Subject: Folding electric wagon for campers

Hello,

We sell outdoor gear to families who carry tents, food and water from the car park to the pitch. We want a folding electric wagon with an open bin, driven at walking pace from a hand-held joystick remote. We expect to sell 20,000 a year and need it below €260 ex works.

It must carry 80 kg in at least 120 litres and pass a 700 mm gate. Fully loaded, it should do 6 km/h on the level, climb a steady 5° path and short 10° ramps, and cover 5 km of level path on a charge. It must stop if it loses the remote, and stay put on a 5° slope with the power off. With a flat battery, an adult must be able to pull it up that same path without it catching their heels.

Folded, the wagon and everything that belongs to it must go into 950 x 600 x 350 mm of car boot. One person lifts it in, so 18 kg is the limit. The battery must come out without tools, stay under 100 Wh for air travel and charge a phone. We would also like some light over the load after dark.

Customers are not gentle. The wheels will go through puddles and be hosed down. People will lean on the rim and lift the empty wagon by it. Allow 60 N sideways at the handle, and 300 N from a boot on anything worked by foot.

How you make it, and with whom, is up to you.

Regards,
Product manager, camping equipment

## Design

## What 100 kg on a ramp asks of the wheels

With 20 kg allowed for the wagon, the loaded weight is 100 kg, or 981 N. I take 3% rolling resistance.

- 5° path: 981 × sin 5° + 29 = 115 N. This is also the pull along the path with a flat battery, before the motors' own drag.
- 10° ramp: 170 + 29 = 199 N.

Wheels of 190 mm turn this into 199 × 0.095 = 19 Nm, or 9.5 Nm each for two motors. A motor rated at 8 Nm with a 17 Nm peak covers the steady path (5.5 Nm) continuously and the ramp briefly. At 200 rpm it runs at π × 0.19 × 200 / 60 = 2.0 m/s.

The motors are direct-drive hubs, so a person pulling by hand turns no gearbox. The stator is 122 mm across and 22 mm long. At peak its gap carries 17 / (2π × 0.061² × 0.022) = 33 kPa of shear, which is fair for a short time.

The rear axle lies 440 mm behind the middle and the front one 375 mm ahead. A centred load therefore puts 46% on the driven wheels, and a 10° ramp needs a grip of about 0.4. Wet grass may not give that.

## Closing a 940 mm frame into a car boot

| Choice | Taken | Alternative | Why it loses |
|---|---|---|---|
| Drive | Two rear motors, steering by speed difference; front casters | One driven wheel, steered front | Needs 19 Nm from a 17 Nm motor, plus a steering drive |
| Fold | Scissors on all four faces | Closing across only | Stays over 1,000 mm long; the boot has 950 |
| Sides | Two short crosses each | One long cross | Its bar of 790 mm stands up to 330 + 790 = 1,120 mm |
| Floor | Four hinged rods and a hub | Slung cloth | At 50 mm sag, 785 × 0.744 / (8 × 0.05) = 1,460 N pulls the frame shut |
| Handle | Telescopic | Fixed at full length | Stands about 1,190 mm high when folded |

Each cross spans 372 mm open and 52 mm closed. The sides shrink by 640 mm and the ends by 320 mm. Bars of 20 x 12 x 1.2 mm are pinned 457 mm apart from end to end, and all twelve are the same piece. At the corners their upper ends hang on risers that climb 189 mm through guides on the posts.

Before folding, the casters are turned so that their wheels lead. The tow head then drops between them.

## A floor that folds and still carries 785 N

The hub's worst load is all 80 kg in the middle. Each corner then carries 196 N, and the hub's middle sees 2 × 196 × 0.372 = 146 Nm. The hub is a ribbed die casting 34 mm deep. I estimate 77 MPa in it, to be tested.

A plate on the hub stops the rods when they lie flat, and the cargo holds them there. Each rod bends most at the plate's edge: 196 × 0.336 = 66 Nm. A 25.4 x 12.7 x 1 mm steel tube takes this at about 150 MPa. All 80 kg set down on one rod bends it harder; that stress has to be worked out. A loose folding pad covers the cloth between the rods.

## Casters, parking and the pull handle

If one front wheel leaves the ground, the other carries about 530 N. With 48 mm of trail that makes 25 Nm. Two 6001 bearings with centres 41 mm apart take 620 N each, and the 12 mm stem sees 150 MPa.

To park, the user lifts a pedal on each caster. It bends a toothed spring leaf onto the tread with an estimated 200 N, or 115 N after 2 mm of wear. Holding on 5° needs 86 N in all, so two worn claws must grip at 0.37.

The handle reaches 740 mm from its pivot, or 1,090 mm drawn out. Held 700 mm high, the long setting puts the hand 1,000 mm ahead of the pivot instead of 600 mm, which clears the heels: they trail the hip by about half a step, 400 mm, so even a hand at the hip leaves 600 mm.

A 60 N sideways push on the drawn-out grip bends the tube with 60 × 1.0 = 60 Nm, about 87 MPa. It also rolls the tow head with 68 Nm. Two toothed tow arms mesh to keep that head upright, and their teeth carry about 1.1 kN. With the handle lowered for pulling, only some 25 mm of the head's nylon cheeks hold the tube against 60 × 1.08 = 65 Nm; whether they need to be longer has to be worked out.

## Power, leads and light

Six 3.7 V, 4 Ah cells hold 89 Wh. They give 22.2 V and 23 A at 500 W, behind a 30 A fuse. The pack drops into the right rear post onto a keyed plug and carries USB-C and USB-A sockets. The controller sits below it on a tray that lifts out at the post's top.

Each motor cable leaves through the hollow axle. The left motor and the lantern share a harness tied to the rear scissor, with slack on both sides for folding. The lantern rises 200 mm out of the left rear post.

## How the cost aim and 20,000 a year choose the processes

The cost aim decides against machined aluminium corners: they are moulded, and only the bearing seats and the holes for pins and inserts are cut afterwards. It also gives one bar for every cross, one upper bracket for all corners, and bought wound stators.

| Pieces | Material | Process | What it asks |
|---|---|---|---|
| Posts, risers, bars, handle tubes | 6063-T6 | Extruded, sawn, drilled | Constant section; screw ports in the posts |
| Housings, brackets, tow head, caster rims | PA6-GF30 | Injection moulded | Even walls, draft, rounded inner corners |
| Floor hub | A380 | Die cast | Ribs under a thin plate |
| Floor rods | S355 tube | Sawn, drilled | Plain ends |
| Forks | S355 sheet | Stamped | One thickness, open bends |
| Tow arms, motor shells and covers | 6061-T6 | Forged, machined | Draft and a flat parting |
| Caster stems | 23MnB4 | Cold headed | Head and square upset from the bar |
| Bin and tabs | Fabric | Die cut | Flat patterns |
| Pad panels | PP | Die cut | Flat sheet |
| Fork covers; lantern head | ASA; PC | Injection moulded | Thin drafted shells |

Bearings, seals, magnet rings, cells, connectors and standard fasteners are bought.

## Building it and getting back in

1. Build the motors and casters as units.
2. Screw the posts to their housings, then add the controller, forks and stems.
3. Rivet the crosses, pin their feet to the lower brackets, drop in the risers and pin the upper ends.
4. Pin on the floor, tow arms and head.
5. Fit wheels, covers, lantern, handle and harness.
6. Hang the bin, lay in the pad and insert the battery.

Shoulder rivets keep the pivots free when their tips are rolled. A motor wheel comes out after taking off its two fork covers, unplugging its cable, undoing two axle nuts and unhooking the safety washers under them.

## Verdicts

- **80 kg:** to be tested, the hub first.
- **120 litres:** met, about 137: 0.376 m² × 365 mm up to the rim.
- **700 mm gate:** met driving forwards, 610 over the empty side pockets. A 70 mm bottle on each side makes about 2 × (275 + 70) = 690, so full pockets are to be tested. A caster that swings round for reverse reaches about 400 mm from the middle, so the wagon shouldn't change direction in the gate; the buyer has yet to say whether that will do.
- **Boot:** to be tested. The wagon closes to about 840 x 505 x 300 mm, with the folded pad and the remote alongside, if the cloth bunches inside that.
- **18 kg:** missed. The pieces add up to about 20.4 kg, of which the motor wheels are 6.1. At least 2.4 kg must go, and the weight of the brakes, catch and seals below too. Smaller motors, with less in hand on path and ramp and only if the ramp's heating test allows them, and aluminium forks save under 2 kg, so the frame has to get lighter as well.
- **6 km/h:** met on a full battery, 7.2; to be tested on a nearly empty one, whose voltage is lower.
- **5° path:** met, 5.5 Nm against 8 rated. **10° ramp:** torque met, 9.5 against 17 peak; heating and grip to be tested.
- **5 km:** to be tested. Rolling takes 41 of 89 Wh.
- **Stop on lost remote:** missed on a slope, to be tested on the level. It brakes through the motors, and the spring brakes asked for below must then close to hold it on a slope.
- **Parking on 5°:** missed. No mechanical brake closes by itself; someone must set the locks, whose grip is to be tested. Each motor wheel needs a spring brake, released by power or a held hand lever, of at least 12 Nm: holding on the 10° ramp takes 170 × 0.095 / 2 = 8.1 Nm, and half as much again stops a wagon rolling down it. The tyres' grip there is to be tested. Where the brake fits, in the hub or beside it, has to be worked out.
- **Hand pull:** to be tested. It takes 115 / cos 23° = 125 N along the sloping handle, plus the motors' drag; the reach of 1,000 mm clears the heels.
- **Battery:** met, 89 Wh, lifts out, USB sockets.
- **Joystick remote:** drawn, 116 x 38 x 39 mm; its range and steering are to be tested.
- **Light:** to be tested. The raised lantern stands above the load, but its LEDs run at an estimated 107 °C against a limit of 110 in 45 °C air.
- **Puddles and hosing:** missed at the posts, to be tested at the wheels. The motors have lip seals and an O-ring. The posts and battery are not sealed and need dry weather. Hosing the wheels wets them too: battery, controller and connectors must be sealed, and the controller's cooling worked out again.
- **Leaning and lifting on the rim:** leaning to be tested, lifting missed. Lifting raises the risers and can fold an empty wagon onto the hands; a hand-released catch must lock the floor rods flat.
- **60 N at the handle:** to be tested, once the nylon cheeks are worked out; the tube has margin, 87 MPa against a yield of about 170.
- **300 N boot:** to be tested, about 80 MPa in the nylon pedal.
- **€260:** not costed. Shared bars, moulded corners and bought stators serve it; the brakes, catch and sealing add to the bill.

The model that follows has none of these changes yet. The brakes, the floor catch and the sealing hold up its release; the weight and the cost must be settled before tools are cut.

design.py (build123d, millimetres) builds the pieces and their assembly, and ends with product, the parts list, where each made piece names the folder of its shop programs. Part 1 of 4:

FILE: design.py
"""Folding electric wagon: two hub motors, two casters, a four-way scissor frame, a cloth bin and a joystick remote."""

import functools
import math

from build123d import *


DRAFT = 0.6  # least draft of mouldings, degrees
SHUT_OFF = 4  # draft of notches, where a mould's halves shut on each other
ROOT, UPRIGHT = 1.3, 1.6  # inside radii of loaded mouldings, at a wall's foot and between two walls
PIN_HOLE = 6.2  # for the 6 mm pivot rivets
BLIND_HOLE = 4.1  # for the 4 mm blind rivets

# Posts. X and Y are distances from the wagon's middle; the front is +x.
POST_X = 393  # inner faces
POST_Y = 259.5  # middle of a post
POST_DEPTH = 50
POST_LONG = {"rear": 94, "front": 60}
POST_MID = {end: POST_X + long / 2 for end, long in POST_LONG.items()}
POST_FOOT, POST_HIGH, POST_WALL = 243, 390, 1.6
PORT_INSET, PORT_D, PORT_R = 5.2, 3.3, 3.1  # screw ports in the corners
CAP_T = 4
POST_TOP = POST_FOOT + POST_HIGH + CAP_T

# Scissor frame
SPAN = 372  # pivot to pivot across one cross, open
LOW_PIVOT, HIGH_PIVOT = 330, 595
BAR_W, BAR_T, BAR_WALL, BAR_END = 20, 12, 1.2, 10
BAR_PITCH = math.hypot(SPAN, HIGH_PIVOT - LOW_PIVOT)
BAR_SLOPE = math.atan2(HIGH_PIVOT - LOW_PIVOT, SPAN)
WASHER_T = 1.6
LUG_REACH = 35  # riser's axis to a pivot
INNER, OUTER = 25, 25 + BAR_T + WASHER_T  # riser's axis to the two layers of bars
RISER_X, RISER_Y = SPAN + LUG_REACH, SPAN / 2 + LUG_REACH
RISER_W, RISER_WALL, RISER_LONG = 18, 1.3, 350
POST_GAP = POST_Y - POST_DEPTH / 2 - RISER_Y  # riser's axis to the post's inner face
CLEVIS_W, CLEVIS_SLOT, CLEVIS_PIN, CLEVIS_HIGH = 20.4, 12.7, 18.5, 28.5
BRACKET_BACK, BRACKET_WALL = 18.3, 3.5
BRACKET_RIVETS = [(u, w) for u in (0, 26) for w in (-12, 41)]  # along the post and up, from the bracket's floor
STRAP_T, GUSSET_T = 2.6, 2.8
GUIDE_HIGH = 16
GUIDE_LEVELS = (452, HIGH_PIVOT + CLEVIS_PIN - CLEVIS_HIGH - GUIDE_HIGH)
GUIDE_RIVETS = (-12, -27)
RISER_RIVET = 17  # under the upper bracket's roof
FOLDED_SPAN = 52  # gives 300 x 250 over the posts

# Floor
ROD_H, ROD_T, ROD_WALL, ROD_END = 25.4, 12.7, 1.0, 10
HUB_PLATE, HUB_SKIN = 6, 3  # over the rods, and between them
HUB_DEEP, HUB_SHOULDER, HUB_RIB, HUB_ROOT = 34, 46, 4.5, 1.2
ROD_Z = POST_FOOT - HUB_PLATE - ROD_H / 2
ROD_TURN = math.degrees(math.atan(0.5))  # the frame shrinks twice as much in length as in width
HUB_PIN = (30, 29)
ROD_PIN = (SPAN, HUB_PIN[1] + (SPAN - HUB_PIN[0]) / 2)
ROD_PITCH = math.dist(ROD_PIN, HUB_PIN)
ROD_SLOT, ROD_CLEVIS, ROD_ROOM = 13.3, 20.8, 17.5
FOLD = math.degrees(math.acos(1 - (SPAN - FOLDED_SPAN) / (ROD_PIN[0] - HUB_PIN[0])))
PULL_SCREW, PULL_PILOT = 62, 3.7  # the hole takes an ST4.2 tapping screw in cast aluminium

# Lower housings, about the middle of the post's foot
HOUSING_HIGH, HOUSING_LIP, HOUSING_IN, HOUSING_WALL, DECK = 30, 1.5, 53.5, 2.6, 4
RIB, SCREW_SEAT, INSERT_BOSS, SWIVEL_BOSS = 2.6, 7.2, 15.8, 34.4
FORK_TOP = 205
FORK_BOLTS = [(u, v) for u in (-18, 18) for v in (-15, 15)]
SOCKET_AT = (-37, 0.5)
TRAY_PEGS, DRAIN_AT = [(-9, 10), (9, 10)], (-28, -14)
AERIAL_HOLE, AERIAL_AT = (32, -8), (30, -19)
SWIVEL_LOW, SWIVEL_HIGH = -34, 15  # ends of the swivel's bearing boss
SEAT_TIGHT, SEAT_STOCK, SEAT_FLOAT = 0.05, 0.3, 0.15  # bored bearing seats in nylon: interference, stock a side, end float

# Wheels
WHEEL_R, TYRE_W, RIM_R, FLANGE_R = 95, 50, 71.5, 75.5
HUB_HALF, RIM_HALF, DISC_R, HUB_WALL = 26, 19, 62, 2.5
REAR_TRACK, TRAIL = 490, 48
FORK_IN, FORK_T, FORK_BEND = 27.5, 3.04, 4.6
FORK_OUT = FORK_IN + FORK_T
FORK_DROP = FORK_TOP - WHEEL_R
LEG_HALF = {"rear": 30, "front": 26}
LEG_LEAN = {"rear": 0, "front": math.atan2(TRAIL, FORK_DROP - 5)}
CROWN_NOSE = 39  # the caster's crown, ahead of the swivel
COVER_DEEP = {"Right caster cover": 12.5, "Left caster cover": 12.5, "Rear cover": 16.5, "Cable cover": 35}
COVER_WALL, COVER_SEAT = 2, 3
COVER_PEG, LEG_WINDOW, COVER_SCREW = 19, (27, 71), 80  # up the leg from the axle
CABLE_NOTCH, NOTCH_DEEP = 70, 20
PILL = (20, 45, 1.8)
PEDAL_PIN = (27, -17)  # from the middle of the crown's top
PEDAL_W, PEDAL_SWING, PEDAL_WEB = 54.3, 52, 3.6
PEDAL_BLADE, PEDAL_LIP, PEDAL_TOE = (322, 29), (342, 18.5), (198, 21)  # direction and length, released
LEAF_T, LEAF_W, LEAF_BEND = 0.76, 45.4, 3.1  # the foot lock's spring
LEAF_SLOPE, LEAF_LIFT, LEAF_REACH = 28, 7, 34  # its limb: angle, least height over the tread, length from there to the claw
CLAW_TURN, CLAW_LONG, CLAW_TEETH, CLAW_DEEP = 60, 14, 9, 1.5
STEM_D, STEM_HEAD, STEM_THREAD, STEM_SQUARE = 12, (28, 3), 10, 12.4

# Hub motor, z toward the cable's end
STATOR_R, STATOR_BORE, STACK, TEETH, COIL_END = 61, 37, 22, 27, 15
AIR_GAP, MAGNETS, MAGNET_T, RING_R, RING_Z = 0.5, 30, 2.5, 67, (-11, 14)
MOTOR_SCREWS = [(70.8 * math.cos(math.radians(a)), 70.8 * math.sin(math.radians(a))) for a in range(0, 360, 60)]
KEY_R, KEY_LONG = 3.2, 13
BEARING_Z, SEAL_Z = 8.5, 19  # their inner faces
AXLE_D, AXLE_SEAT, AXLE_COLLAR, AXLE_HALF, AXLE_FLATS, AXLE_BORE = 15, 18, 20, 44, 10, 6.5
AXLE_THREAD, AXLE_PITCH = 14, 1.5  # it runs out under the washer, with no relief
AXLE_SHOULDER = FORK_IN - 0.3  # room for the scatter of the fork's bends; the nuts spring the legs onto the shoulders
AXLE_STEP = FORK_OUT  # the full diameter reaches into the fork, so that its flats are 11 wide
HOOK_AT, HOOK_HOLE, HOOK_T = 16, 5, 2  # the safety washers hook into the legs, ahead of the axle
CARRIER_T, CARRIER_FLAT, CARRIER_ARMS = 8, 8, (60, 180, 300)
LEAD_HOLE_Z, LEAD_WAY = 4.25, 6
HALL_R, HALL_ARC, HALL_T, HALL_SEAT, HALL_PADS = (35.5, 61), 45, 1.0, 15.5, 38.5  # clear of the coils, and inside the magnets
HALL_TURN, HALL_STEP = 180 / TEETH, 3 * 360 / TEETH  # a latch in the mouth of every third slot: 240 electrical degrees
HALL_LEGS, HALL_PITCH, HALL_SUNK, HALL_PEG = 59.6, 1.27, 4, (39.5, 2.5)

# Handle
HANDLE_X, HANDLE_PIVOT, HANDLE_TOP, HANDLE_SLIDE = 495, 270, 1010, 350
TUBE_W, TUBE_R, SLIDER_W, SLIDER_R, TUBE_WALL = 22, 8, 16, 5, 1.2
TUBE_BROAD, SLIDER_BROAD = 28, 22  # across the wagon, for 60 N sideways on the drawn-out grip
HANDLE_EYE, HANDLE_END, LINER_LONG, LINER_WALL = 8.2, 12, 40, 3
TUBE_FOOT, TUBE_TOP, LOCK_Z, CLIP_Z = HANDLE_PIVOT - HANDLE_END, 880, 866, 508
BUSH_LONG, BUSH_FLANGE, PLUG_LONG, PLUG_PIN, PLUG_ROOT = 24, 2, 36, 10, 1
SLIDER_FOOT = TUBE_TOP - BUSH_LONG - HANDLE_SLIDE - PLUG_LONG + 2
GRIP_FOOT, GRIP_W, GRIP_T, GRIP_PEG = TUBE_TOP + BUSH_FLANGE, 140, 24, 18
GRIP_SCREWS = [(24, 51), (53, 115)]
TOW_POST_PIN, TOW_HEAD_PIN = (212, 227), (27, 215)  # y and z
TOW_PITCH = math.dist(TOW_POST_PIN, TOW_HEAD_PIN)
TOW_W, TOW_T, TOW_SLOT, TOW_CLEVIS, TOW_MODULE, TOW_FACE = 18, 16, 16.8, 25.2, 3, 11
HEAD_FOOT, HEAD_SHELF, HEAD_RIM, HEAD_TOP, HEAD_HALF, HEAD_CHEEK = 184, 246, 254.5, 345, 62, 19
LATCH_BACK, LATCH_FOOT, LATCH_TOP = 24, 208, 522  # the upright bar behind the handle
LATCH_WALL, LATCH_RIVETS = 3.3, (224, 246)  # its socket in the tow head
CLIP_T, CLIP_RIVETS = 0.76, (-6, 6)

# Cloth
CLOTH, HEM_R = 1, 3
BIN_X, BIN_Y, SKIRT_OUT = RISER_X + 10, RISER_Y + 10, 43
BIN_FOOT, BIN_RIM, SKIRT_FOOT = POST_FOOT + 3, HIGH_PIVOT + CLEVIS_PIN, 262
SIDE_HALF, END_HALF, BIN_CORNER = 358, 170, 588  # the corners are cut off where X + Y reaches BIN_CORNER
SEAM = 20
PAD_T, PAD_INSET, PAD_WINDOW = 2, 8, (150, 45)
WEBBING_W = 25
POCKETS = {  # width, height, depth at the foot and at the mouth, radius of the side folds; x of the middle on the right side, z of the foot
    "Long pocket": ((236, 278, 12, 27, 7), [(-238, 268)]),
    "Middle pocket": ((240, 240, 9, 11, 4), [(2, 268)]),
    "Flat pocket": ((226, 150, 9, 12, 4), [(241, 270)]),
    "Bottle pocket": ((110, 124, 24, 27, 18), [(186, 424), (299, 424)]),
}
POUCH, POUCH_FOOT = (336, 180, 60, 115, 25), 270
POCKET_SEAM, POCKET_HEM, POCKET_FOLD = 8, 12, 1  # seam, hem, inside radius of the pressed folds
LOOPS_AT, LOOP_PITCH = (2, 528), 58

# Electrics
BATTERY = (90, 39, 168)
BATTERY_V, BATTERY_WALL, BATTERY_LID = 1.7, 2, 3  # its offset in the post
CELLS, CELL_D, CELL_BAY, CELL_LONG, CELL_PITCH, CELL_V = 6, 21.5, 21.75, 70, 23.7, -1.5
CELL_CAP, CELL_RING = (10, 0.3), (11.5, 20.5, 0.25)  # the plus pole, and the insulating ring round it
HOLDER_SPAN, HOLDER_WALL, HOLDER_FOOT = (21.5, 31.5), 1.6, 18
LEDGE, MODULE_T, CELL_PAD = 16.4, 1, (10, 20, 6)  # the foam pads are squeezed by 30%
LINK_W, LINK_T, LINK_BEND, TAIL_W, TAIL_LAP = 8, 0.3, 1, 4, 6
DOCK_T, DOCK_LONG, DOCK_RAMPS = 3, 55, (-12, 12)
GUIDE_PEGS, PEG_D, PEG_HIGH = [(-23.5, 6), (23.5, 6)], 7, 14  # off centre, so that a reversed battery stops short of the plug
DOCK_SCREWS = [(-18, 0), (18, 0)]
TRAY_T, TRAY_HALF, TRAY_V = 1.9, 34, 22.9
TRAY_HIGH = POST_TOP - BATTERY[2] - DOCK_T - POST_FOOT
TRAY_LIP, TRAY_SCREWS = (POST_WALL - POST_DEPTH / 2, TRAY_HIGH - 20), [(u, TRAY_HIGH - 12.5) for u in (-14, 14)]  # its lip lies on the post's inner wall
BOARD_W, BOARD_ENDS, BOARD_Z, BOARD_T, STANDOFF = 72, (-90, 82), 122, 2, 5
BOARD_HOLES = [(u, w) for u in (-28, 28) for w in (BOARD_ENDS[0] + 6, BOARD_ENDS[1] - 6)]
POWER_PADS, PHASE_PADS = [(-5, 70), (5, 70)], [(x, -47) for x in (6, 15, 24)]  # phases and Hall plug are mirrored for the right motor
HALL_PLUG, LANTERN_PLUG, PANEL_PLUG, AERIAL_PLUG, PLUG_HIGH = (31, -24), (31, -6), (22, 46), (26, 22), 6
BUTTON_AT, LAMPS_AT = (-10, 150), [(-10, 172), (-10, 184)]  # on the right rear post's back: v and height
HARNESS_HOLE = (16, 32)  # in the rear posts' inner walls: u and height
HARNESS_D, HARNESS_TIES = 6, (45, 125)  # down the rear cross's outer bar from its middle
BEEPER_HOLES = [(9 + du, 168 + dz) for du in (-6, 0, 6) for dz in (-6, 0, 6)]
LANTERN, LANTERN_LIFT, LANTERN_TURN = (84, 33, 44), 200, 270
MAST_D, MAST_WALL = 15.875, 1.2
WELL_DEEP, SLEEVE_LONG, WELL_ROOT = 47, 40, 0.6  # the post's wall leaves room for no larger radius
MAST_LONG = WELL_DEEP - LANTERN[2] + 2.5 + SLEEVE_LONG + LANTERN_LIFT + 9.5
LAMP_BOARD, LAMP_SCREWS, LAMP_PADS = (78, 27, 1), [(-26, 0), (26, 0)], [(-1.2, 0), (1.2, 0)]
REMOTE, REMOTE_SEAM, REMOTE_FACE, REMOTE_WALL = (116, 38, 39), 13, 23, 1.6
REMOTE_BOARD, REMOTE_BOARD_Z = (108, 30, 1.2), 11
REMOTE_SCREWS = [(-42, 0), (43, 0)]
STICK_X, REMOTE_KEYS, ROCKER_X, REMOTE_LAMPS = 26, [(3, -7.5), (3, 7.5)], -9, [(50.5, -4), (51, 0), (50.5, 4)]
TORCH_Z, TORCH_HOLE, TORCH_PADS, CELL_PADS = 6.6, 6.1, [(46, 8), (46, -8)], [(13, 2.5), (13, -2.5)]
REMOTE_AT = Location((-640, -260, 0), (0, 0, 20))


# ---------------------------------------------------------------- features


def rect(x0, x1, y0, y1, r=0):
    """Corners of a rectangle. A corner is (x, y) or (x, y, radius); outlines run anticlockwise."""
    return [(x0, y0, r), (x1, y0, r), (x1, y1, r), (x0, y1, r)]


def centred(w, h, r=0):
    return rect(-w / 2, w / 2, -h / 2, h / 2, r)


def stadium(w, h):
    return centred(w, h, min(w, h) / 2)


def moved(corners, x=0, y=0, turn=0):
    c, s = math.cos(math.radians(turn)), math.sin(math.radians(turn))
    return [(x + p[0] * c - p[1] * s, y + p[0] * s + p[1] * c, *p[2:]) for p in corners]


def both_sides(half):
    """An outline from its right half, given from the bottom up."""
    return [*half, *[(-p[0], *p[1:]) for p in reversed(half)]]


def bends_of(corners):
    """Each corner's point, radius and the unit vectors to its two neighbours."""
    points = [Vector(*c[:2]) for c in corners]
    for k, c in enumerate(corners):
        yield points[k], c[2] if len(c) > 2 else 0, (points[k - 1] - points[k]).normalized(), (points[(k + 1) % len(points)] - points[k]).normalized()


def inset(corners, by):
    out = []
    for p, r, back, on in bends_of(corners):
        way = 1 if on.cross(back).Z > 0 else -1
        q = p + (back + on) * (way * by / abs(on.cross(back).Z))
        out.append((q.X, q.Y, max(r - way * by, 0.2) if r else 0))
    return out


def outline(corners, z=0):
    """The sketch of an outline at height z."""
    edges, ends = [], []
    for p, r, back, on in bends_of(corners):
        half = math.radians(back.get_angle(on)) / 2
        ends.append((p + back * (r / math.tan(half)), p + (back + on).normalized() * (r / math.sin(half) - r), p + on * (r / math.tan(half))))
    for (a, m, b), (c, _, _) in zip(ends, ends[1:] + ends[:1]):
        if (a - b).length > 1e-4:
            edges.append(Edge.make_three_point_arc(a, m, b))
        if (b - c).length > 1e-4:
            edges.append(Edge.make_line(b, c))
    return Pos(0, 0, z) * Face(Wire(edges))


def band(path, t, r=HEM_R):
    """The outline of a strip t thick along its middle line, bent with the inside radius r."""
    left, right = [], []
    points = [Vector(*p) for p in path]
    ways = [(b - a).normalized() for a, b in zip(points, points[1:])]
    for p, a, b in zip(points, ways[:1] + ways, ways + ways[-1:]):
        side, turn = Vector(0, 0, 1).cross(a + b) * (t / 2 / (1 + a.dot(b))), a.cross(b).Z
        radii = (0, 0) if abs(turn) < 1e-6 else (r, r + t) if turn > 0 else (r + t, r)
        left.append(((p + side).X, (p + side).Y, radii[0]))
        right.append(((p - side).X, (p - side).Y, radii[1]))
    return right + left[::-1]


def slab(corners, z0, z1, mode=Mode.ADD, on=Plane.XY):
    extrude(on * outline(corners, z0), amount=z1 - z0, dir=on.z_dir, mode=mode)


def taper(corners, z0, z1, draft=DRAFT, mode=Mode.ADD):
    """A drafted extrusion that has its size at z0 and narrows toward z1."""
    loft([outline(corners, z0), outline(inset(corners, abs(z1 - z0) * math.tan(math.radians(draft))), z1)], ruled=True, mode=mode)


def lean(run):
    """What a moulded wall leans by over that run."""
    return abs(run) * math.tan(math.radians(DRAFT))


def pocket(corners, floor, mouth, draft=DRAFT):
    taper(corners, floor, mouth, -draft, Mode.SUBTRACT)


def boss(at, d, z0, z1, draft=DRAFT, mode=Mode.ADD):
    """A round boss, or with a negative draft a cored hole, d across at z0."""
    end = d / 2 - abs(z1 - z0) * math.tan(math.radians(draft))
    add(Solid.make_cone(d / 2, end, abs(z1 - z0), Plane((*at, z0), z_dir=(0, 0, z1 - z0))), mode=mode)


def cored(at, d, floor, mouth, draft=DRAFT):
    boss(at, d, floor, mouth, -draft, Mode.SUBTRACT)


def rod(d, start, end):
    way = Vector(end) - Vector(start)
    return Solid.make_cylinder(d / 2, way.length, Plane(start, z_dir=way))


def hole(d, start, end):
    add(rod(d, start, end), mode=Mode.SUBTRACT)


def holes(d, places, z0, z1):
    add([rod(d, (*p, z0), (*p, z1)) for p in places], mode=Mode.SUBTRACT)


def turned(profile, mode=Mode.ADD, at=(0, 0)):
    """Revolves an outline of (radius, z) about an upright axis."""
    revolve(Pos(*at) * (Plane.XZ * outline(profile)), Axis((*at, 0), (0, 0, 1)), mode=mode)


def countersink(at, d, head, top, bottom):
    turned([(0, bottom), (d / 2, bottom), (d / 2, top - (head - d) / 2), (head / 2, top), (0, top)], Mode.SUBTRACT, at)


@functools.cache
def cushion(corners, z0, z1, edge, draft=2):
    """A drafted body whose far edge is rounded: the outside of a shell, or its room."""
    with BuildPart() as body:
        taper(list(corners), z0, z1, draft)
        fillet(body.faces().sort_by(Axis.Z)[-1 if z1 > z0 else 0].edges(), edge)
    return body.part


def shell(corners, z0, z1, edge, wall, draft=2):
    add(cushion(tuple(corners), z0, z1, edge, draft))
    add(cushion(tuple(inset(corners, wall)), z0, z1 - math.copysign(wall, z1 - z0), edge - wall, draft), mode=Mode.SUBTRACT)


def inside_corners(part):
    """The sharp edges at which two faces meet in a hollow."""
    sides = {}
    for face in part.faces():
        for edge in face.edges():
            sides.setdefault(edge, []).append(face.normal_at(edge @ 0.5))
    return ShapeList(edge for edge, normals in sides.items() if normals[0].cross(normals[-1]).dot(edge % 0.5) < -0.3)


def uprights(part, high):
    """The inside corners between walls that are at least that high."""
    return inside_corners(part).filter_by(lambda edge: abs((edge @ 1 - edge @ 0).Z) > high - 0.1)


def roots(part, z):
    """The inside corners at the foot of the walls that stand on that level."""
    return inside_corners(part).filter_by_position(Axis.Z, z - 0.01, z + 0.01)


def tube(section, wall, z0, z1, on=Plane.XY):
    slab(section, z0, z1, on=on)
    slab(inset(section, wall), z0, z1, Mode.SUBTRACT, on)


def polar(r, angle):
    return r * math.cos(math.radians(angle)), r * math.sin(math.radians(angle))


# ---------------------------------------------------------------- posts and housings
# Corner pieces have u outward along the wagon, v outward across it and z up; hand -1 is the mirrored corner.


def ports(end):
    """The posts' screw ports, the two on the inner side first."""
    return [(su * (POST_LONG[end] / 2 - PORT_INSET), sv * (POST_DEPTH / 2 - PORT_INSET)) for sv in (-1, 1) for su in (-1, 1)]


def post_outline(end):
    return centred(POST_LONG[end], POST_DEPTH, PORT_INSET)


def post_room(end):
    u, v, notch = POST_LONG[end] / 2 - POST_WALL, POST_DEPTH / 2 - POST_WALL, PORT_INSET + PORT_R - POST_WALL
    return both_sides([(u - notch, -v, 1), (u - notch, notch - v, PORT_R), (u, notch - v, 1), (u, v - notch, 1), (u - notch, v - notch, PORT_R), (u - notch, v, 1)])


def post_rivets(end):
    """u and height of the blind rivets in a post's inner wall."""
    u = RISER_X - POST_MID[end]
    return [(u + du, LOW_PIVOT - CLEVIS_PIN + dz - POST_FOOT) for du, dz in BRACKET_RIVETS] + [(u, z + dz - POST_FOOT) for z in GUIDE_LEVELS for dz in GUIDE_RIVETS]


def post_holes(end, hand):
    """Mouth, direction and diameter of each hole in a post's walls."""
    inner = [(u, z, BLIND_HOLE) for u, z in post_rivets(end)] + [(*HARNESS_HOLE, 16.5)] * (end == "rear")
    panel = []
    if (end, hand) == ("rear", 1):
        inner += [(*at, 4.5) for at in TRAY_SCREWS] + [(*at, 3.4) for at in BEEPER_HOLES]
        panel = [(*BUTTON_AT, 12), *[(*at, 5) for at in LAMPS_AT]]
    return [((u, -hand * POST_DEPTH / 2, z), (0, hand, 0), d) for u, z, d in inner] + [((POST_LONG[end] / 2, v, z), (-1, 0, 0), d) for v, z, d in panel]


def post_taps(end, hand):
    """Mouth and direction of each M4 thread in the ports."""
    return [((u, v, 0), (0, 0, 1)) for u, v in ports(end)] + [((u, hand * v, POST_HIGH), (0, 0, -1)) for u, v in ports(end)[:2]]


POST_TAP = 19


def post(end, hand):
    with BuildPart() as piece:
        slab(post_outline(end), 0, POST_HIGH)
        slab(post_room(end), 0, POST_HIGH, Mode.SUBTRACT)
        holes(PORT_D, ports(end), 0, POST_HIGH)
        add([rod(4, at, Vector(at) + Vector(way) * POST_TAP) for at, way in post_taps(end, hand)], mode=Mode.SUBTRACT)
        add([rod(d, at, Vector(at) + Vector(way) * (POST_WALL + 1)) for at, way, d in post_holes(end, hand)], mode=Mode.SUBTRACT)
    return piece.part


def make_battery_post():
    return post("rear", 1)


def make_lantern_post():
    return post("rear", -1)


def make_left_front_post():
    return post("front", 1)


def make_right_front_post():
    return post("front", -1)


def cap_plate(end):
    taper(post_outline(end), 0, CAP_T, 3)
    for at in ports(end)[:2]:
        countersink(at, 4.4, 8.96, CAP_T, 0)
    for at in ports(end)[2:]:
        turned([(0, -7), (1.2, -7), (PORT_D / 2 + 0.02, -6), (PORT_D / 2 + 0.02, 0), (0, 0)], at=at)  # pegs for the outer ports


def make_front_cap():
    with BuildPart() as cap:
        cap_plate("front")
        pocket(centred(POST_LONG["front"] - 19, POST_DEPTH - 8, 3), 1.5, 0)
    return cap.part


def make_battery_cap():
    with BuildPart() as cap:
        cap_plate("rear")
        pocket(moved(stadium(BATTERY[0] + 0.8, BATTERY[1] + 0.8), y=BATTERY_V), 0, CAP_T, 2)
    return cap.part


def make_lantern_cap():
    """Cap with the well for the lantern's head and the sleeve that guides its mast."""
    floor, well = CAP_T - WELL_DEEP, stadium(LANTERN[0] + 0.6, LANTERN[1] + 0.6)
    foot, gap = floor - 2.5 - SLEEVE_LONG, math.degrees(math.asin(1.5 / (MAST_D / 2 + 0.6)))
    with BuildPart() as cap:
        cap_plate("rear")
        add(cushion(tuple(inset(well, -2.5)), 0, floor - 2.5, ROOT + 2.5, DRAFT))
        pocket(well, floor, CAP_T)
        boss((0, 0), MAST_D + 6.8, floor - 2.5, foot)
        fillet(roots(cap.part, floor) + roots(cap.part, floor - 2.5), ROOT)
        fillet(roots(cap.part, 0).filter_by(lambda edge: edge.length > LANTERN[1]), WELL_ROOT)
        side = (360 - LANTERN_TURN) / 2 - gap
        taper([(0, 0), polar(14, -side), polar(14, side)], foot, foot - 6)  # stop for the mast's pin
        turned([(MAST_D / 2 + 3.15, foot), (MAST_D / 2 + 3.05, foot - 6), (16, foot - 6), (16, foot)], Mode.SUBTRACT)
        cored((0, 0), MAST_D + 0.25, floor, foot - 6)
    return cap.part


def rod_lug(end):
    """Where the floor rod's pin lies in a housing, and the rod's direction."""
    return ROD_PIN[0] - POST_MID[end], ROD_PIN[1] - POST_Y, ROD_TURN


def housing_body(end):
    u = POST_LONG[end] / 2 + HOUSING_LIP
    return rect(-u, u, -HOUSING_IN, POST_DEPTH / 2 + HOUSING_LIP, PORT_INSET + HOUSING_LIP)


def housing_shell(end, more=(), rooms=()):
    """Deck, skirt, the floor rod's clevis and the lips that place the post."""
    lug, low = rod_lug(end), -HOUSING_HIGH
    for corners in (housing_body(end), moved(rect(-11, 40, -ROD_CLEVIS / 2, ROD_CLEVIS / 2, 1.5), *lug), *more):
        taper(corners, low, 0)
    for corners in (inset(housing_body(end), HOUSING_WALL + 0.3), moved(rect(ROD_ROOM + 3.6, 42, -7.3, 7.3, UPRIGHT), *lug), *rooms):
        pocket(corners, -DECK, low)
    pocket(moved(rect(-15, ROD_ROOM, -ROD_SLOT / 2, ROD_SLOT / 2, 1), *lug), low, 0)
    for u, v in ports(end):
        taper(moved(centred(5, 2, 0.5), u - math.copysign(PORT_R + 2.9, u), math.copysign(POST_DEPTH / 2 - POST_WALL - 1.1, v)), 0, 4, 3)


def rod_pin_line(end, hand=1, reach=ROD_CLEVIS / 2 + 1):
    return [(u, hand * v, ROD_Z - POST_FOOT) for u, v in moved([(0, reach), (0, -reach)], *rod_lug(end))]


def rib(x0, x1, y0, y1, root, tip):
    """A rib between two points that share x or y."""
    taper(rect(x0 - RIB / 2 * (x0 == x1), x1 + RIB / 2 * (x0 == x1), y0 - RIB / 2 * (y0 == y1), y1 + RIB / 2 * (y0 == y1)), root, tip)


def blend_housing(piece, end):
    """Rounds the corners between deck, skirt, ribs and bosses, and keeps a flat seat for each post screw."""
    fillet(uprights(piece.part, HOUSING_HIGH - DECK), UPRIGHT)
    fillet(roots(piece.part, -DECK), ROOT)
    for at in ports(end):
        cored(at, SCREW_SEAT, -DECK, -DECK - ROOT, 3)


INSERTS, INSERT_HOLE, INSERT_LONG = moved(FORK_BOLTS, y=REAR_TRACK / 2 - POST_Y), (8, 14), 12.7


def rear_housing(hand, machined=True):
    bolts, neck, u = INSERTS, FORK_TOP - POST_FOOT, POST_LONG["rear"] / 2
    (u0, v0), (u1, v1), half = bolts[0], bolts[-1], RIB / 2 - lean(HOUSING_HIGH - DECK)
    with BuildPart() as piece:
        housing_shell("rear")
        for line in ((u0, u0, 1.5 - HOUSING_IN, POST_DEPTH / 2), (u1, u1, 1.5 - HOUSING_IN, POST_DEPTH / 2), (u0, u, v0, v0), (u0, u, v1, v1)):
            rib(*line, -DECK, -HOUSING_HIGH)
        for at in bolts:
            boss(at, INSERT_BOSS, -DECK, -HOUSING_HIGH)
        blend_housing(piece, "rear")
        taper(inset(rect(u0, u1, v0, v1), -half), -HOUSING_HIGH, neck)  # the neck that the fork bears on
        pocket(inset(rect(u0, u1, v0, v1), half), -HOUSING_HIGH, neck)
        for at in bolts:
            boss(at, INSERT_BOSS - 2 * lean(HOUSING_HIGH - DECK), -HOUSING_HIGH, neck)
            cored(at, 7, -DECK, neck)
        for at in TRAY_PEGS * (hand == 1):
            boss(at, 5.2, 0, 5, 8)
        holes(4.4, [*ports("rear"), DRAIN_AT], -DECK, 0)
        holes(3, [AERIAL_HOLE], -DECK, 0)
        holes(12.2, [SOCKET_AT], -DECK, 0)
        if machined:
            hole(PIN_HOLE, *rod_pin_line("rear"))
            d, floor = INSERT_HOLE[0], neck + INSERT_HOLE[1]
            for at in bolts:  # the standard hole of a heat-set M6 insert
                turned([(0, neck), (d / 2, neck), (d / 2, floor), (0, floor + 0.3 * d)], Mode.SUBTRACT, at)
        if hand < 0:
            mirror(about=Plane.XZ, mode=Mode.REPLACE)
    return piece.part


def bearing_seat(size, bored=True):
    return (BEARINGS[size][2] - SEAT_TIGHT) / 2 - SEAT_STOCK * (not bored)


def tow_pin_line(hand=1, reach=TOW_CLEVIS / 2 + 1):
    return [(HANDLE_X - POST_MID["front"] + s * reach, hand * (TOW_POST_PIN[0] - POST_Y), TOW_POST_PIN[1] - POST_FOOT) for s in (1, -1)]


SWIVEL_SEATS = (SWIVEL_LOW + 8, SWIVEL_HIGH - 8 - SEAT_FLOAT)  # the shoulders of two 6001 seats


def front_housing(hand, machined=True):
    u, v, _ = tow_pin_line(reach=0)[0]
    side, low, high = POST_LONG["front"] / 2, SWIVEL_LOW, SWIVEL_HIGH
    nose = rect(side - 8, u + TOW_CLEVIS / 2, v - 11, v + 26, 3)
    with BuildPart() as piece:
        housing_shell("front", [nose], [rect(side - 5, u - TOW_CLEVIS / 2 + 0.3, v - 8.1, v + 23.1, UPRIGHT), rect(u - 16, u + TOW_CLEVIS / 2 - 2.9, v + 15, v + 23.1, UPRIGHT)])
        pocket(rect(u - TOW_SLOT / 2, u + TOW_SLOT / 2, v - 15, v + 11.5, 1), -HOUSING_HIGH, 0)
        for line in ((-side, side, 0, 0), (0, 0, 1.5 - HOUSING_IN, POST_DEPTH / 2), (0, side - 0.5, -30, -30)):
            rib(*line, -DECK, -HOUSING_HIGH)
        boss((0, 0), SWIVEL_BOSS, -DECK, low)
        blend_housing(piece, "front")
        boss((0, 0), 34, 0, high)
        fillet(roots(piece.part, 0).sort_by(SortBy.LENGTH)[-1], ROOT)
        seat, (lower, upper) = bearing_seat("6001", machined), SWIVEL_SEATS
        lead = 14.4 - seat
        turned([(0, low), (14.4, low), (seat, low + lead), (seat, lower), (12.8, lower), (12.5, -2), (12.7, upper), (seat, upper), (seat, high - lead), (14.4, high), (0, high)], Mode.SUBTRACT)
        holes(4.4, ports("front"), -DECK, 0)
        if machined:
            hole(PIN_HOLE, *rod_pin_line("front"))
            hole(PIN_HOLE, *tow_pin_line())
        if hand < 0:
            mirror(about=Plane.XZ, mode=Mode.REPLACE)
    return piece.part


def make_right_rear_housing():
    return rear_housing(1)


def make_left_rear_housing():
    return rear_housing(-1)


def make_left_front_housing():
    return front_housing(1)


def make_right_front_housing():
    return front_housing(-1)


# ---------------------------------------------------------------- scissors and floor


def bracket_pins(side, end, reach=CLEVIS_W / 2 + 1):
    """Ends of the two pivot holes of a bracket, from outside in."""
    return [[(-LUG_REACH, side + s * reach, CLEVIS_PIN) for s in (1, -1)], [(end + s * reach, -LUG_REACH, CLEVIS_PIN) for s in (1, -1)]]


def bracket(piece, side, end, far_u, far_v):
    """A box round the riser with a clevis for a side bar and one for an end bar, each in its layer."""
    back, face, tip, half = -BRACKET_BACK, BRACKET_WALL - BRACKET_BACK, -LUG_REACH - BAR_END, CLEVIS_W / 2
    taper([(back, back, 4), (end - half, back, UPRIGHT), (end - half, tip, 1), (end + half, tip, 1), (end + half, face, 1), (far_u, face, 0.5), (far_u, far_v, 2), (face, far_v, 0.5), (face, side + half, 2), (tip, side + half, 1), (tip, side - half, 1), (back, side - half, UPRIGHT)], 0, CLEVIS_HIGH)
    slab([(back + 1, back + 4), (back + 1, side - half + 1), (-LUG_REACH, side - half + 1)], 0, GUSSET_T)
    slab([(back + 4, back + 1), (end - half + 1, -LUG_REACH), (end - half + 1, back + 1)], 0, GUSSET_T)
    pocket(rect(tip - 3, back, side - CLEVIS_SLOT / 2, side + CLEVIS_SLOT / 2, UPRIGHT), BRACKET_WALL, CLEVIS_HIGH)
    pocket(rect(end - CLEVIS_SLOT / 2, end + CLEVIS_SLOT / 2, tip - 3, back, UPRIGHT), BRACKET_WALL, CLEVIS_HIGH)
    fillet(roots(piece.part, BRACKET_WALL), ROOT)
    fillet(roots(piece.part, GUSSET_T), ROOT)
    corner = [(tip - 1, CLEVIS_HIGH - 7), (tip + 7, CLEVIS_HIGH + 1), (tip - 1, CLEVIS_HIGH + 1)]
    slab(corner, -60, 0, Mode.SUBTRACT, Plane.XZ)
    slab(corner, 0, 60, Mode.SUBTRACT, Plane.YZ)
    for line in bracket_pins(side, end):
        hole(PIN_HOLE, *line)


def strap(u0, u1, z0, z1):
    """The flat-backed plate by which a bracket or guide is riveted to its post."""
    for z in (z0, z1):
        taper(rect(u0, u1, POST_GAP - STRAP_T, POST_GAP + 3), 0, z)
    slab(rect(u0 - 1, u1 + 1, POST_GAP, POST_GAP + 4), z0, z1, Mode.SUBTRACT)


BRACKET_STRAP = (-11, 33.5, -19, 48)
GUIDE_STRAP = (-12, 12, -34, GUIDE_HIGH)


def lower_bracket(hand):
    face, back = BRACKET_WALL - BRACKET_BACK, POST_GAP - STRAP_T
    with BuildPart() as piece:
        bracket(piece, *(OUTER, INNER)[::hand], 33, POST_GAP - 0.5)
        pocket(rect(face + 0.2, 30, face + 0.2, back + lean(BRACKET_WALL), UPRIGHT), BRACKET_WALL, CLEVIS_HIGH)
        fillet(roots(piece.part, BRACKET_WALL), ROOT)
        pocket(rect(-12, 12, -12, back, 1), 0, BRACKET_WALL + 2 * ROOT)  # the riser passes freely
        strap(*BRACKET_STRAP)
        for u, z in BRACKET_RIVETS:
            hole(BLIND_HOLE, (u, POST_GAP - STRAP_T, z), (u, POST_GAP, z))
        if hand < 0:
            mirror(about=Plane.XZ, mode=Mode.REPLACE)
    return piece.part


def make_lower_bracket():
    return lower_bracket(1)


def make_mirrored_lower_bracket():
    return lower_bracket(-1)


def make_upper_bracket():
    """Drawn roof down, as it is moulded; one piece serves all four corners."""
    grip, face, corner = RISER_W / 2 + 0.05, BRACKET_WALL - BRACKET_BACK, ROOT + 0.1
    with BuildPart() as piece:
        bracket(piece, OUTER, INNER, grip + 3.4, grip + 3.4)
        pocket(rect(face + 0.2, grip, face + 0.2, grip, corner), BRACKET_WALL, CLEVIS_HIGH)
        for s in (-5, 5):
            taper(rect(face - 1, -grip, s - 1.2, s + 1.2), BRACKET_WALL, CLEVIS_HIGH)
            taper(rect(s - 1.2, s + 1.2, face - 1, -grip), BRACKET_WALL, CLEVIS_HIGH)
        boss((0, 0), 9, BRACKET_WALL, 14)
        fillet(uprights(piece.part, CLEVIS_HIGH - BRACKET_WALL), corner)
        free = lambda edge: edge.is_closed or min(edge.center().X, edge.center().Y) < -grip - 1 and max(edge.center().X, edge.center().Y) < 5
        fillet(roots(piece.part, BRACKET_WALL).filter_by(free), ROOT)  # the seat of the riser's sawn end stays square
        holes(3.4, [(0, 0)], 0, 14)  # for the screw of the bin's tab
        hole(BLIND_HOLE, (-BRACKET_BACK - 1, 0, BRACKET_WALL + RISER_RIVET), (face + 1, 0, BRACKET_WALL + RISER_RIVET))
    return piece.part


def make_riser_guide():
    bore = RISER_W + 0.3
    with BuildPart() as guide:
        taper(rect(-12.3, 12.3, -12.3, POST_GAP - 0.5, 3.5), 0, GUIDE_HIGH)
        strap(*GUIDE_STRAP)
        for s in (-1, 1):  # ribs that stiffen the strap against a pull on the riser
            root, tip = rect(-1.15, 1.15, 3, POST_GAP - 1), rect(-0.8, 0.8, POST_GAP - STRAP_T - 0.5, POST_GAP - 1)
            loft([outline(moved(root, s * 10.7)), outline(moved(tip, s * 10.7), GUIDE_STRAP[2] + 2)])
        pocket(centred(bore, bore, 1.5), 0, GUIDE_HIGH)
        for z in GUIDE_RIVETS:
            hole(BLIND_HOLE, (0, POST_GAP - STRAP_T, z), (0, POST_GAP, z))
    return guide.part


RISER_SECTION, BAR_SECTION, ROD_SECTION = centred(RISER_W, RISER_W, 2), centred(BAR_W, BAR_T, 2.5), centred(ROD_H, ROD_T, 2)
BAR_HOLES = (-BAR_PITCH / 2, 0, BAR_PITCH / 2)


def make_riser():
    with BuildPart() as riser:
        tube(RISER_SECTION, RISER_WALL, 0, RISER_LONG)
        hole(BLIND_HOLE, (-RISER_W / 2, 0, RISER_RIVET), (0, 0, RISER_RIVET))
    return riser.part


def make_scissor_bar():
    with BuildPart() as piece:
        tube(BAR_SECTION, BAR_WALL, -BAR_PITCH / 2 - BAR_END, BAR_PITCH / 2 + BAR_END, Plane.YZ)
        holes(PIN_HOLE, [(x, 0) for x in BAR_HOLES], -BAR_T, BAR_T)
    return piece.part


def make_floor_rod():
    with BuildPart() as piece:
        tube(ROD_SECTION, ROD_WALL, -ROD_PITCH / 2 - ROD_END, ROD_PITCH / 2 + ROD_END, Plane.YZ)
        holes(PIN_HOLE, [(-ROD_PITCH / 2, 0), (ROD_PITCH / 2, 0)], -ROD_T, ROD_T)
    return piece.part


HUB_ARMS = [(sx * HUB_PIN[0], sy * HUB_PIN[1], math.degrees(math.atan2(sy, 2 * sx))) for sx in (-1, 1) for sy in (-1, 1)]


def hub_pin_lines(reach=ROD_CLEVIS / 2 + 1):
    """Ends of the four pin holes, from the side of the wagon inward."""
    return [sorted([(*p, -HUB_PLATE - ROD_H / 2) for p in moved([(0, reach), (0, -reach)], *arm)], key=lambda p: -abs(p[1])) for arm in HUB_ARMS]


def floor_hub(machined):
    """Four clevises under a plate, whose underside is the shoulder that stops the rods when they lie flat. 80 kg bends its middle with 146 Nm."""
    cheek, slot, root = ROD_CLEVIS / 2 + 0.15, ROD_SLOT / 2, -ROD_ROOM - HUB_RIB
    arm = lambda along, across, r=2: moved([(along, across, r)], *HUB_PIN, ROD_TURN)[0]
    below = lambda corner: (corner[0], -corner[1], corner[2])
    tips, far = [arm(HUB_SHOULDER, s * cheek, 1) for s in (-1, 1)], HUB_SHOULDER + 20
    side, end = both_sides([arm(root + 3, cheek, 12), arm(far, cheek)]), [below(arm(root + 6, -cheek, 6)), below(arm(far, -cheek)), arm(far, -cheek), arm(root + 6, -cheek, 6)]
    between, middle = both_sides([arm(root, -slot + 1), arm(root, slot - 1)]), centred(2 * (end[0][0] - HUB_RIB), 2 * (arm(root, -slot + 1)[1] - HUB_RIB), 3)
    rooms = [(middle, HUB_SKIN, 1.9), *[(moved(rect(-ROD_ROOM, far, -slot, slot, 2), *at), HUB_PLATE, 1.5) for at in HUB_ARMS]]
    rooms += [(moved(room, turn=turn), HUB_SKIN, draft) for room, draft in ((side, 1), (end, 1), (between, 1.9)) for turn in (0, 180)]
    with BuildPart() as hub:
        taper(both_sides([*map(below, tips[::-1]), *tips]), 0, -HUB_DEEP, 1)
        for room, floor, draft in rooms:
            mouth = inset(room, (floor - HUB_DEEP) * math.tan(math.radians(draft)))
            add(cushion(tuple(mouth), -HUB_DEEP, -floor, HUB_ROOT, draft), mode=Mode.SUBTRACT)
        for at in HUB_ARMS:
            pocket(moved(centred(26, ROD_SLOT - 0.35, 1), *at), 0, -HUB_PLATE - HUB_ROOT, 1.5)  # the rod's corner swings through
        for s in (-1, 1):
            turned([(0, -14), (3.6, -14), (4, -HUB_SKIN, HUB_ROOT), (6, -HUB_SKIN), (6, -1), (0, -1)], at=(s * PULL_SCREW, 0))
        if machined:
            holes(PULL_PILOT, [(-PULL_SCREW, 0), (PULL_SCREW, 0)], -14, 0)
            for line in hub_pin_lines():
                hole(PIN_HOLE, *line)
    return hub.part


def make_floor_hub():
    return floor_hub(True)


# ---------------------------------------------------------------- handle


def tow_teeth():
    """Outline of an involute sector about -x, a quarter pitch off centre, so that two like arms mesh."""
    r = TOW_HEAD_PIN[0]
    pitch, base = 180 * TOW_MODULE / r, r * math.cos(math.radians(20))
    involute = lambda at: math.degrees(math.sqrt((at / base) ** 2 - 1) - math.acos(base / at))
    radii = (r - 1.25 * TOW_MODULE, base, r - 0.7, r, r + 1, r + TOW_MODULE)
    flank = [(at, pitch / 4 - 0.3 + involute(r) - involute(max(at, base))) for at in radii]
    points = []
    for k in range(-4, 5):
        middle = 180 + pitch * (k + 0.25)
        points += [polar(at, middle - a) for at, a in flank] + [polar(at, middle + a) for at, a in reversed(flank)]
    return [*points, (8, 2 - TOW_W / 2), (8, TOW_W / 2 - 2)]


@functools.cache
def tow_forging():
    half = TOW_W / 2
    body = [(-half, -half, half), (TOW_PITCH + half, -half, half), (TOW_PITCH + half, half, half), (-half, half, half)]
    with BuildPart() as forging:
        for s in (1, -1):
            taper(tow_teeth(), 0, s * TOW_FACE / 2, 1.5)
            taper(body, 0, s * TOW_T / 2, 3)
            add(cushion(tuple(rect(8, TOW_PITCH - 8, 3 - half, half - 3, 4)), s * TOW_T / 2, s * 1.5, 2, 5), mode=Mode.SUBTRACT)
    return forging.part


def make_tow_arm():
    with BuildPart() as arm:
        add(tow_forging())
        holes(PIN_HOLE, [(0, 0), (TOW_PITCH, 0)], -TOW_T / 2, TOW_T / 2)
    return arm.part


HEAD_PINS = [[(s * (TOW_CLEVIS / 2 + 1), y, TOW_HEAD_PIN[1] - HEAD_FOOT) for s in (1, -1)] for y in (-TOW_HEAD_PIN[0], TOW_HEAD_PIN[0])]
HEAD_PIVOT = [(0, s * (HEAD_CHEEK + 1), HANDLE_PIVOT - HEAD_FOOT) for s in (1, -1)]
HEAD_END = TOW_HEAD_PIN[1] - HEAD_FOOT - TOW_W / 2 + 1.5  # the end walls stop the arms under an upward pull
HEAD_SHOULDER = [(HEAD_HALF - 3.5, HEAD_END), (31, HEAD_SHELF - HEAD_FOOT)]
HEAD_BACK = -LATCH_BACK - BAR_T / 2 - LATCH_WALL
HEAD_RIVETS = [[(x, 0, z - HEAD_FOOT) for x in (HEAD_BACK - 1, -LATCH_BACK)] for z in LATCH_RIVETS]


def make_tow_head():
    """Two plates for the tow arms' gears, over them the handle's clevis, behind them the latch bar's socket; z from its foot, x forward."""
    shelf, rim, top, seat = (z - HEAD_FOOT for z in (HEAD_SHELF, HEAD_RIM, HEAD_TOP, LATCH_FOOT))
    room = rect(-LATCH_BACK - BAR_T / 2 - 0.05, -TOW_CLEVIS / 2, -BAR_W / 2 - 0.05, BAR_W / 2 + 0.05, 1)
    folded = math.asin((TOW_POST_PIN[0] - (SPAN - FOLDED_SPAN) / 2 - TOW_HEAD_PIN[0]) / TOW_PITCH)
    stop = TOW_HEAD_PIN[0] + (HEAD_SHELF - TOW_HEAD_PIN[1]) * math.tan(folded) - TOW_W / 2 / math.cos(folded)
    thick = TOW_CLEVIS / 2 - shelf * math.tan(math.radians(DRAFT))
    with BuildPart() as head:
        taper(centred(TOW_CLEVIS, 2 * HEAD_HALF, 3), 0, shelf)
        pocket(centred(TOW_SLOT - 0.3, 2 * HEAD_HALF - 8, 0.8), shelf, 0)
        for s in (1, -1):
            slab([(s * y, z) for y, z in [(HEAD_HALF + 1, HEAD_END), (HEAD_HALF + 1, shelf), *HEAD_SHOULDER[::-1]]], -20, 20, Mode.SUBTRACT, Plane.YZ)
        taper(centred(2 * thick, 2 * HEAD_CHEEK), shelf, top)
        for s in (1, -1):  # the plates run up the cheeks as flanges
            root, tip = sorted((s * (TOW_SLOT / 2 + 0.3), s * thick)), sorted((s * (TOW_SLOT / 2 + 0.3 + lean(top - shelf)), s * (thick - lean(top - shelf))))
            loft([outline(rect(*root, -HEAD_SHOULDER[1][0], HEAD_SHOULDER[1][0]), shelf), outline(rect(*tip, -HEAD_CHEEK, HEAD_CHEEK), top)])
        taper(centred(3.4, 2 * stop, 0.8), shelf, rim)  # the arms meet these ribs when the frame is folded
        pocket(centred(TOW_SLOT - 0.3, TUBE_BROAD + 0.5), shelf, rim)
        pocket(centred(2 * TOW_CLEVIS, TUBE_BROAD + 0.68), rim, top)
        taper(rect(HEAD_BACK, 2 - TOW_CLEVIS / 2, -BAR_W / 2 - 3.6, BAR_W / 2 + 3.6, 1), 0, rim)
        fillet(uprights(head.part, rim).filter_by_position(Axis.Z, 0, shelf), UPRIGHT)
        pocket(room, seat, rim)
        pocket([(x, y, UPRIGHT) for x, y, _ in room], seat - 3, 0)
        fillet(roots(head.part, seat - 3), ROOT)
        for y in (-5, 5):
            taper(rect(BAR_T / 2 + 0.05 - LATCH_BACK, 1.5 - TOW_CLEVIS / 2, y - 1.2, y + 1.2), seat, rim - 1)
        for line in HEAD_RIVETS:
            hole(BLIND_HOLE, *line)
        for line in HEAD_PINS:
            hole(PIN_HOLE, *line)
        hole(HANDLE_EYE, *HEAD_PIVOT)
    return head.part


TUBE_SECTION, SLIDER_SECTION = centred(TUBE_W, TUBE_BROAD, TUBE_R), centred(SLIDER_W, SLIDER_BROAD, SLIDER_R)
LINER_SECTION = inset(TUBE_SECTION, TUBE_WALL + 0.1)
SLIDER_TOP = GRIP_FOOT + 2 * GRIP_PEG
LOCK_HOLES = (LOCK_Z - SLIDER_FOOT, LOCK_Z - HANDLE_SLIDE - SLIDER_FOOT)


def make_handle_tube():
    with BuildPart() as piece:
        tube(TUBE_SECTION, TUBE_WALL, 0, TUBE_TOP - TUBE_FOOT)
        hole(HANDLE_EYE, (0, -TUBE_BROAD, HANDLE_END), (0, TUBE_BROAD, HANDLE_END))
        hole(8, (0, 0, LOCK_Z - TUBE_FOOT), (TUBE_W, 0, LOCK_Z - TUBE_FOOT))
    return piece.part


def make_handle_liner():
    """Thickens the tube's wall round the pivot."""
    with BuildPart() as piece:
        tube(LINER_SECTION, LINER_WALL, 0, LINER_LONG)
        hole(HANDLE_EYE, (0, -TUBE_BROAD, HANDLE_END), (0, TUBE_BROAD, HANDLE_END))
    return piece.part


def make_handle_slider():
    with BuildPart() as piece:
        tube(SLIDER_SECTION, TUBE_WALL, 0, SLIDER_TOP - SLIDER_FOOT)
        for z in LOCK_HOLES:
            hole(4.3, (0, 0, z), (SLIDER_W, 0, z))
        hole(3, (-SLIDER_W, 0, PLUG_PIN), (SLIDER_W, 0, PLUG_PIN))
        hole(5.2, (-SLIDER_W, 0, GRIP_FOOT + GRIP_PEG - SLIDER_FOOT), (SLIDER_W, 0, GRIP_FOOT + GRIP_PEG - SLIDER_FOOT))
    return piece.part

def make_handle_bush():
    """The lock's body passes through it, and so keeps it in the tube."""
    with BuildPart() as bush:
        slab(TUBE_SECTION, 0, BUSH_FLANGE)
        taper(inset(TUBE_SECTION, TUBE_WALL - 0.015), 0, -BUSH_LONG)
        pocket(inset(SLIDER_SECTION, -0.12), -BUSH_LONG, BUSH_FLANGE)
        hole(8, (0, 0, LOCK_Z - TUBE_TOP), (TUBE_W, 0, LOCK_Z - TUBE_TOP))
    return bush.part


def make_handle_plug():
    """Runs in the handle's tube, and meets the bush when the slider is out."""
    with BuildPart() as plug:
        taper(inset(TUBE_SECTION, TUBE_WALL + 0.12), -2 - PLUG_ROOT, PLUG_LONG - 2)
        pocket(inset(SLIDER_SECTION, -0.02), -PLUG_ROOT, PLUG_LONG - 2)
        fillet(roots(plug.part, -PLUG_ROOT), PLUG_ROOT)
        taper(centred(SLIDER_W + 1, 2), -PLUG_ROOT, 0, 3)  # the slider stands on this rib, clear of the rounded corner
        hole(3, (-TUBE_W, 0, PLUG_PIN), (TUBE_W, 0, PLUG_PIN))
    return plug.part


GRIP_SEAT = SLIDER_BROAD / 2 + 0.05 - SLIDER_R * math.tan(math.radians(SHUT_OFF))  # half the floor of the slider's seat, whose sides lean


def make_grip_half():
    """One of two like shells of the loop; y runs up from the neck, z out of the seam."""
    high, half, wall = HANDLE_TOP - GRIP_FOOT, GRIP_T / 2, 2.4
    neck = SLIDER_BROAD / 2 + 4
    loop = both_sides([(neck, -20, 10), (neck, 30, 14), (GRIP_W / 2, 68, 26), (GRIP_W / 2, high, 28)])
    window = both_sides([(9, 54, 10), (GRIP_W / 2 - 22, 80, 8), (GRIP_W / 2 - 22, high - GRIP_T, 10)])
    with BuildPart() as grip:
        add(grip_ring(tuple(loop), tuple(window), half, 8))
        pocket(rect(-20, 20, -30, 0), 0, GRIP_T)
        with BuildPart(mode=Mode.SUBTRACT):
            add(grip_ring(tuple(inset(loop, wall)), tuple(inset(window, -wall)), half - wall, 8 - wall))
            pocket(rect(-20, 20, -30, wall), 0, half)
            for y in (GRIP_PEG, 2 * GRIP_PEG - 6):  # cradles for the slider
                pocket(rect(-30, 30, y - 1, y + 1), 0, half)
        pocket(rect(-GRIP_SEAT, GRIP_SEAT, -1, 2 * GRIP_PEG), SLIDER_W / 2, 0, SHUT_OFF)
        boss((0, GRIP_PEG), 5, half - 1, 4)
        for x, y in GRIP_SCREWS:
            boss((-x, y), 7, half - 1, 0)
            cored((-x, y), 2.25, half - 2.2, 0)
            boss((x, y), 9.6, half - 1, 0)
            cored((x, y), 6, 3, half + 1)
            holes(3.2, [(x, y)], 0, 3)
    return grip.part


def grip_ring(loop, window, high, edge):
    with BuildPart() as ring:
        taper(list(loop), 0, high, 2)
        pocket(list(window), 0, high, 2)
        fillet(ring.faces().sort_by(Axis.Z)[-1].edges(), edge)
    return ring.part


CLIP_BACK = HANDLE_X - LATCH_BACK + BAR_T / 2
LATCH_HOLES = [(z - LATCH_FOOT, -1) for z in LATCH_RIVETS] + [(CLIP_Z + dz - LATCH_FOOT, 1) for dz in CLIP_RIVETS]  # along the bar, and the wall


def make_latch_bar():
    """Stands in the tow head, so that its clip stays on the handle however far the frame is folded."""
    with BuildPart() as piece:
        tube(BAR_SECTION, BAR_WALL, 0, LATCH_TOP - LATCH_FOOT, Plane.YZ)
        for x, wall in LATCH_HOLES:
            hole(BLIND_HOLE, (x, 0, 0), (x, 0, wall * BAR_T))
    return piece.part


# ---------------------------------------------------------------- forks and casters


def leg_outline(end):
    """A fork's cover seen from the right, about the axle."""
    half, top = LEG_HALF[end], FORK_DROP - 4
    foot = moved([(-half, -half, half), (half, -half, half)], turn=-math.degrees(LEG_LEAN[end]))
    if end == "rear":
        return [*foot, (half, top, 7), (-half, top, 7)]
    edge = lambda corner, y: corner[0] + (y - corner[1]) * math.tan(LEG_LEAN[end])
    return [*foot, (edge(foot[1], top - 29), top - 29, 8), (TRAIL + CROWN_NOSE, top - 23, 7), (TRAIL + CROWN_NOSE, top, 7), (edge(foot[0], top), top, 7)]


def up_leg(end, by):
    return by * math.sin(LEG_LEAN[end]), by * math.cos(LEG_LEAN[end])


def fork_side(end):
    """The steel leg under that cover, about the middle of the crown's top, from the crown down and round to the crown."""
    corners = moved(inset(leg_outline(end), 1), -TRAIL * (end == "front"), -FORK_DROP)
    back, front = corners[-1][0], corners[-2][0]
    if end == "rear":
        slot, foot, top = AXLE_FLATS / 2 + 0.1, corners[0][1], AXLE_D / 2 - FORK_DROP
        round_end = corners[0][2] - slot - 2
        return [(back, 0), (back, foot, round_end), (-slot, foot, 1.5), (-slot, top, 1.6), (slot, top, 1.6), (slot, foot, 1.5), (front, foot, round_end), (front, 0)]
    knee = -13
    back = corners[0][0] + (knee - corners[0][1]) * math.tan(LEG_LEAN[end])
    return [(back, 0), (back, knee, 6), *corners[:4], (front, 0)]


def fork_holes(end):
    """(x, z, diameter) in both legs, and (x, y, diameter) in the crown."""
    x = -TRAIL * (end == "front")
    legs = [(x + up_leg(end, by)[0], up_leg(end, by)[1] - FORK_DROP, d) for by, d in ((COVER_SCREW, 3), (COVER_PEG, 4.2))]
    if end == "rear":
        return legs + [(HOOK_AT, -FORK_DROP, HOOK_HOLE)], [(u, v, 6.6) for u, v in FORK_BOLTS]
    return legs + [(x, -FORK_DROP, 8.2), (*PEDAL_PIN, PIN_HOLE)], []


def leg_window(end):
    """Lightens a leg behind its cover."""
    half, (low, high) = LEG_HALF[end] - 13, LEG_WINDOW
    return moved(rect(-half, half, low, high, 8), -TRAIL * (end == "front"), -FORK_DROP, -math.degrees(LEG_LEAN[end]))


STEM_HOLE = centred(STEM_SQUARE + 0.2, STEM_SQUARE + 0.2, 1.5)


def fork(end):
    mid, low = FORK_IN + FORK_T / 2, -FORK_DROP - 40
    legs, crown = fork_holes(end)
    with BuildPart() as piece:
        slab(band([(-mid, low), (-mid, -FORK_T / 2), (mid, -FORK_T / 2), (mid, low)], FORK_T, FORK_BEND), -90, 50, on=Plane.YZ)
        slab(fork_side(end), -40, 40, Mode.INTERSECT, Plane.XZ)
        slab(leg_window(end), -40, 40, Mode.SUBTRACT, Plane.XZ)
        for x, z, d in legs:
            hole(d, (x, -FORK_OUT, z), (x, FORK_OUT, z))
        for x, y, d in crown:
            hole(d, (x, y, 0), (x, y, -FORK_T))
        if end == "front":
            slab(STEM_HOLE, -FORK_T, 0, Mode.SUBTRACT)
    return piece.part


def make_rear_fork():
    return fork("rear")


def make_caster_fork():
    return fork("front")


CABLE_NOTCHES = [moved(centred(12, 24), s * LEG_HALF["rear"], CABLE_NOTCH) for s in (-1, 1)]


REFLECTOR_SUNK = 0.8
GATE_RELIEF = 4  # a hole in the reflector's seat takes the stub of the gate on its back


def fork_cover(end, name, hand=1):
    """Lies on a leg's outer face, on a peg and one sunk screw."""
    screw, deep = up_leg(end, COVER_SCREW), COVER_DEEP[name]
    with BuildPart() as cover:
        shell(leg_outline(end), 0, deep, 5.5, COVER_WALL, 1.5)
        boss(screw, 10.4, deep - 1, 0)
        boss(up_leg(end, COVER_PEG), 4.4, deep - 1, 0)
        turned([(0, -2.8), (1.6, -2.8), (2, -2.2), (2, 0), (0, 0)], at=up_leg(end, COVER_PEG))
        cored(screw, 6.4, COVER_SEAT, deep)
        holes(3.4, [screw], 0, COVER_SEAT)
        slab(moved(stadium(PILL[0] + 0.3, PILL[1] + 0.3), turn=-math.degrees(LEG_LEAN[end])), deep - REFLECTOR_SUNK, deep, Mode.SUBTRACT)
        holes(GATE_RELIEF, [(0, 0)], deep - COVER_WALL, deep)
        if name == "Cable cover":
            for notch in CABLE_NOTCHES:
                pocket(notch, NOTCH_DEEP, 0, 3)  # the motor's cable leaves by the forward one
        if hand < 0:
            mirror(about=Plane.YZ, mode=Mode.REPLACE)
    return cover.part


def make_rear_cover():
    return fork_cover("rear", "Rear cover")


def make_cable_cover():
    return fork_cover("rear", "Cable cover")


def make_right_caster_cover():
    return fork_cover("front", "Right caster cover")


def make_left_caster_cover():
    return fork_cover("front", "Left caster cover", -1)


def make_reflector():
    with BuildPart() as pill:
        slab(stadium(*PILL[:2]), 0, PILL[2])
        fillet(pill.faces().sort_by(Axis.Z)[-1].edges(), 0.9)
    return pill.part


STEM_SEAT, STEM_BEAR = (POST_FOOT + z - FORK_TOP for z in (SWIVEL_LOW, SWIVEL_HIGH))  # the bearings' outer faces
STEM_NECK = (-FORK_T - LEAF_T, -0.3)
STEM_PITCH, STEM_BLANK = 1.5, 9
STEM_FOOT, STEM_STEP, STEM_TOP = STEM_NECK[0] - STEM_HEAD[1], STEM_BEAR - 0.2, STEM_BEAR + 15
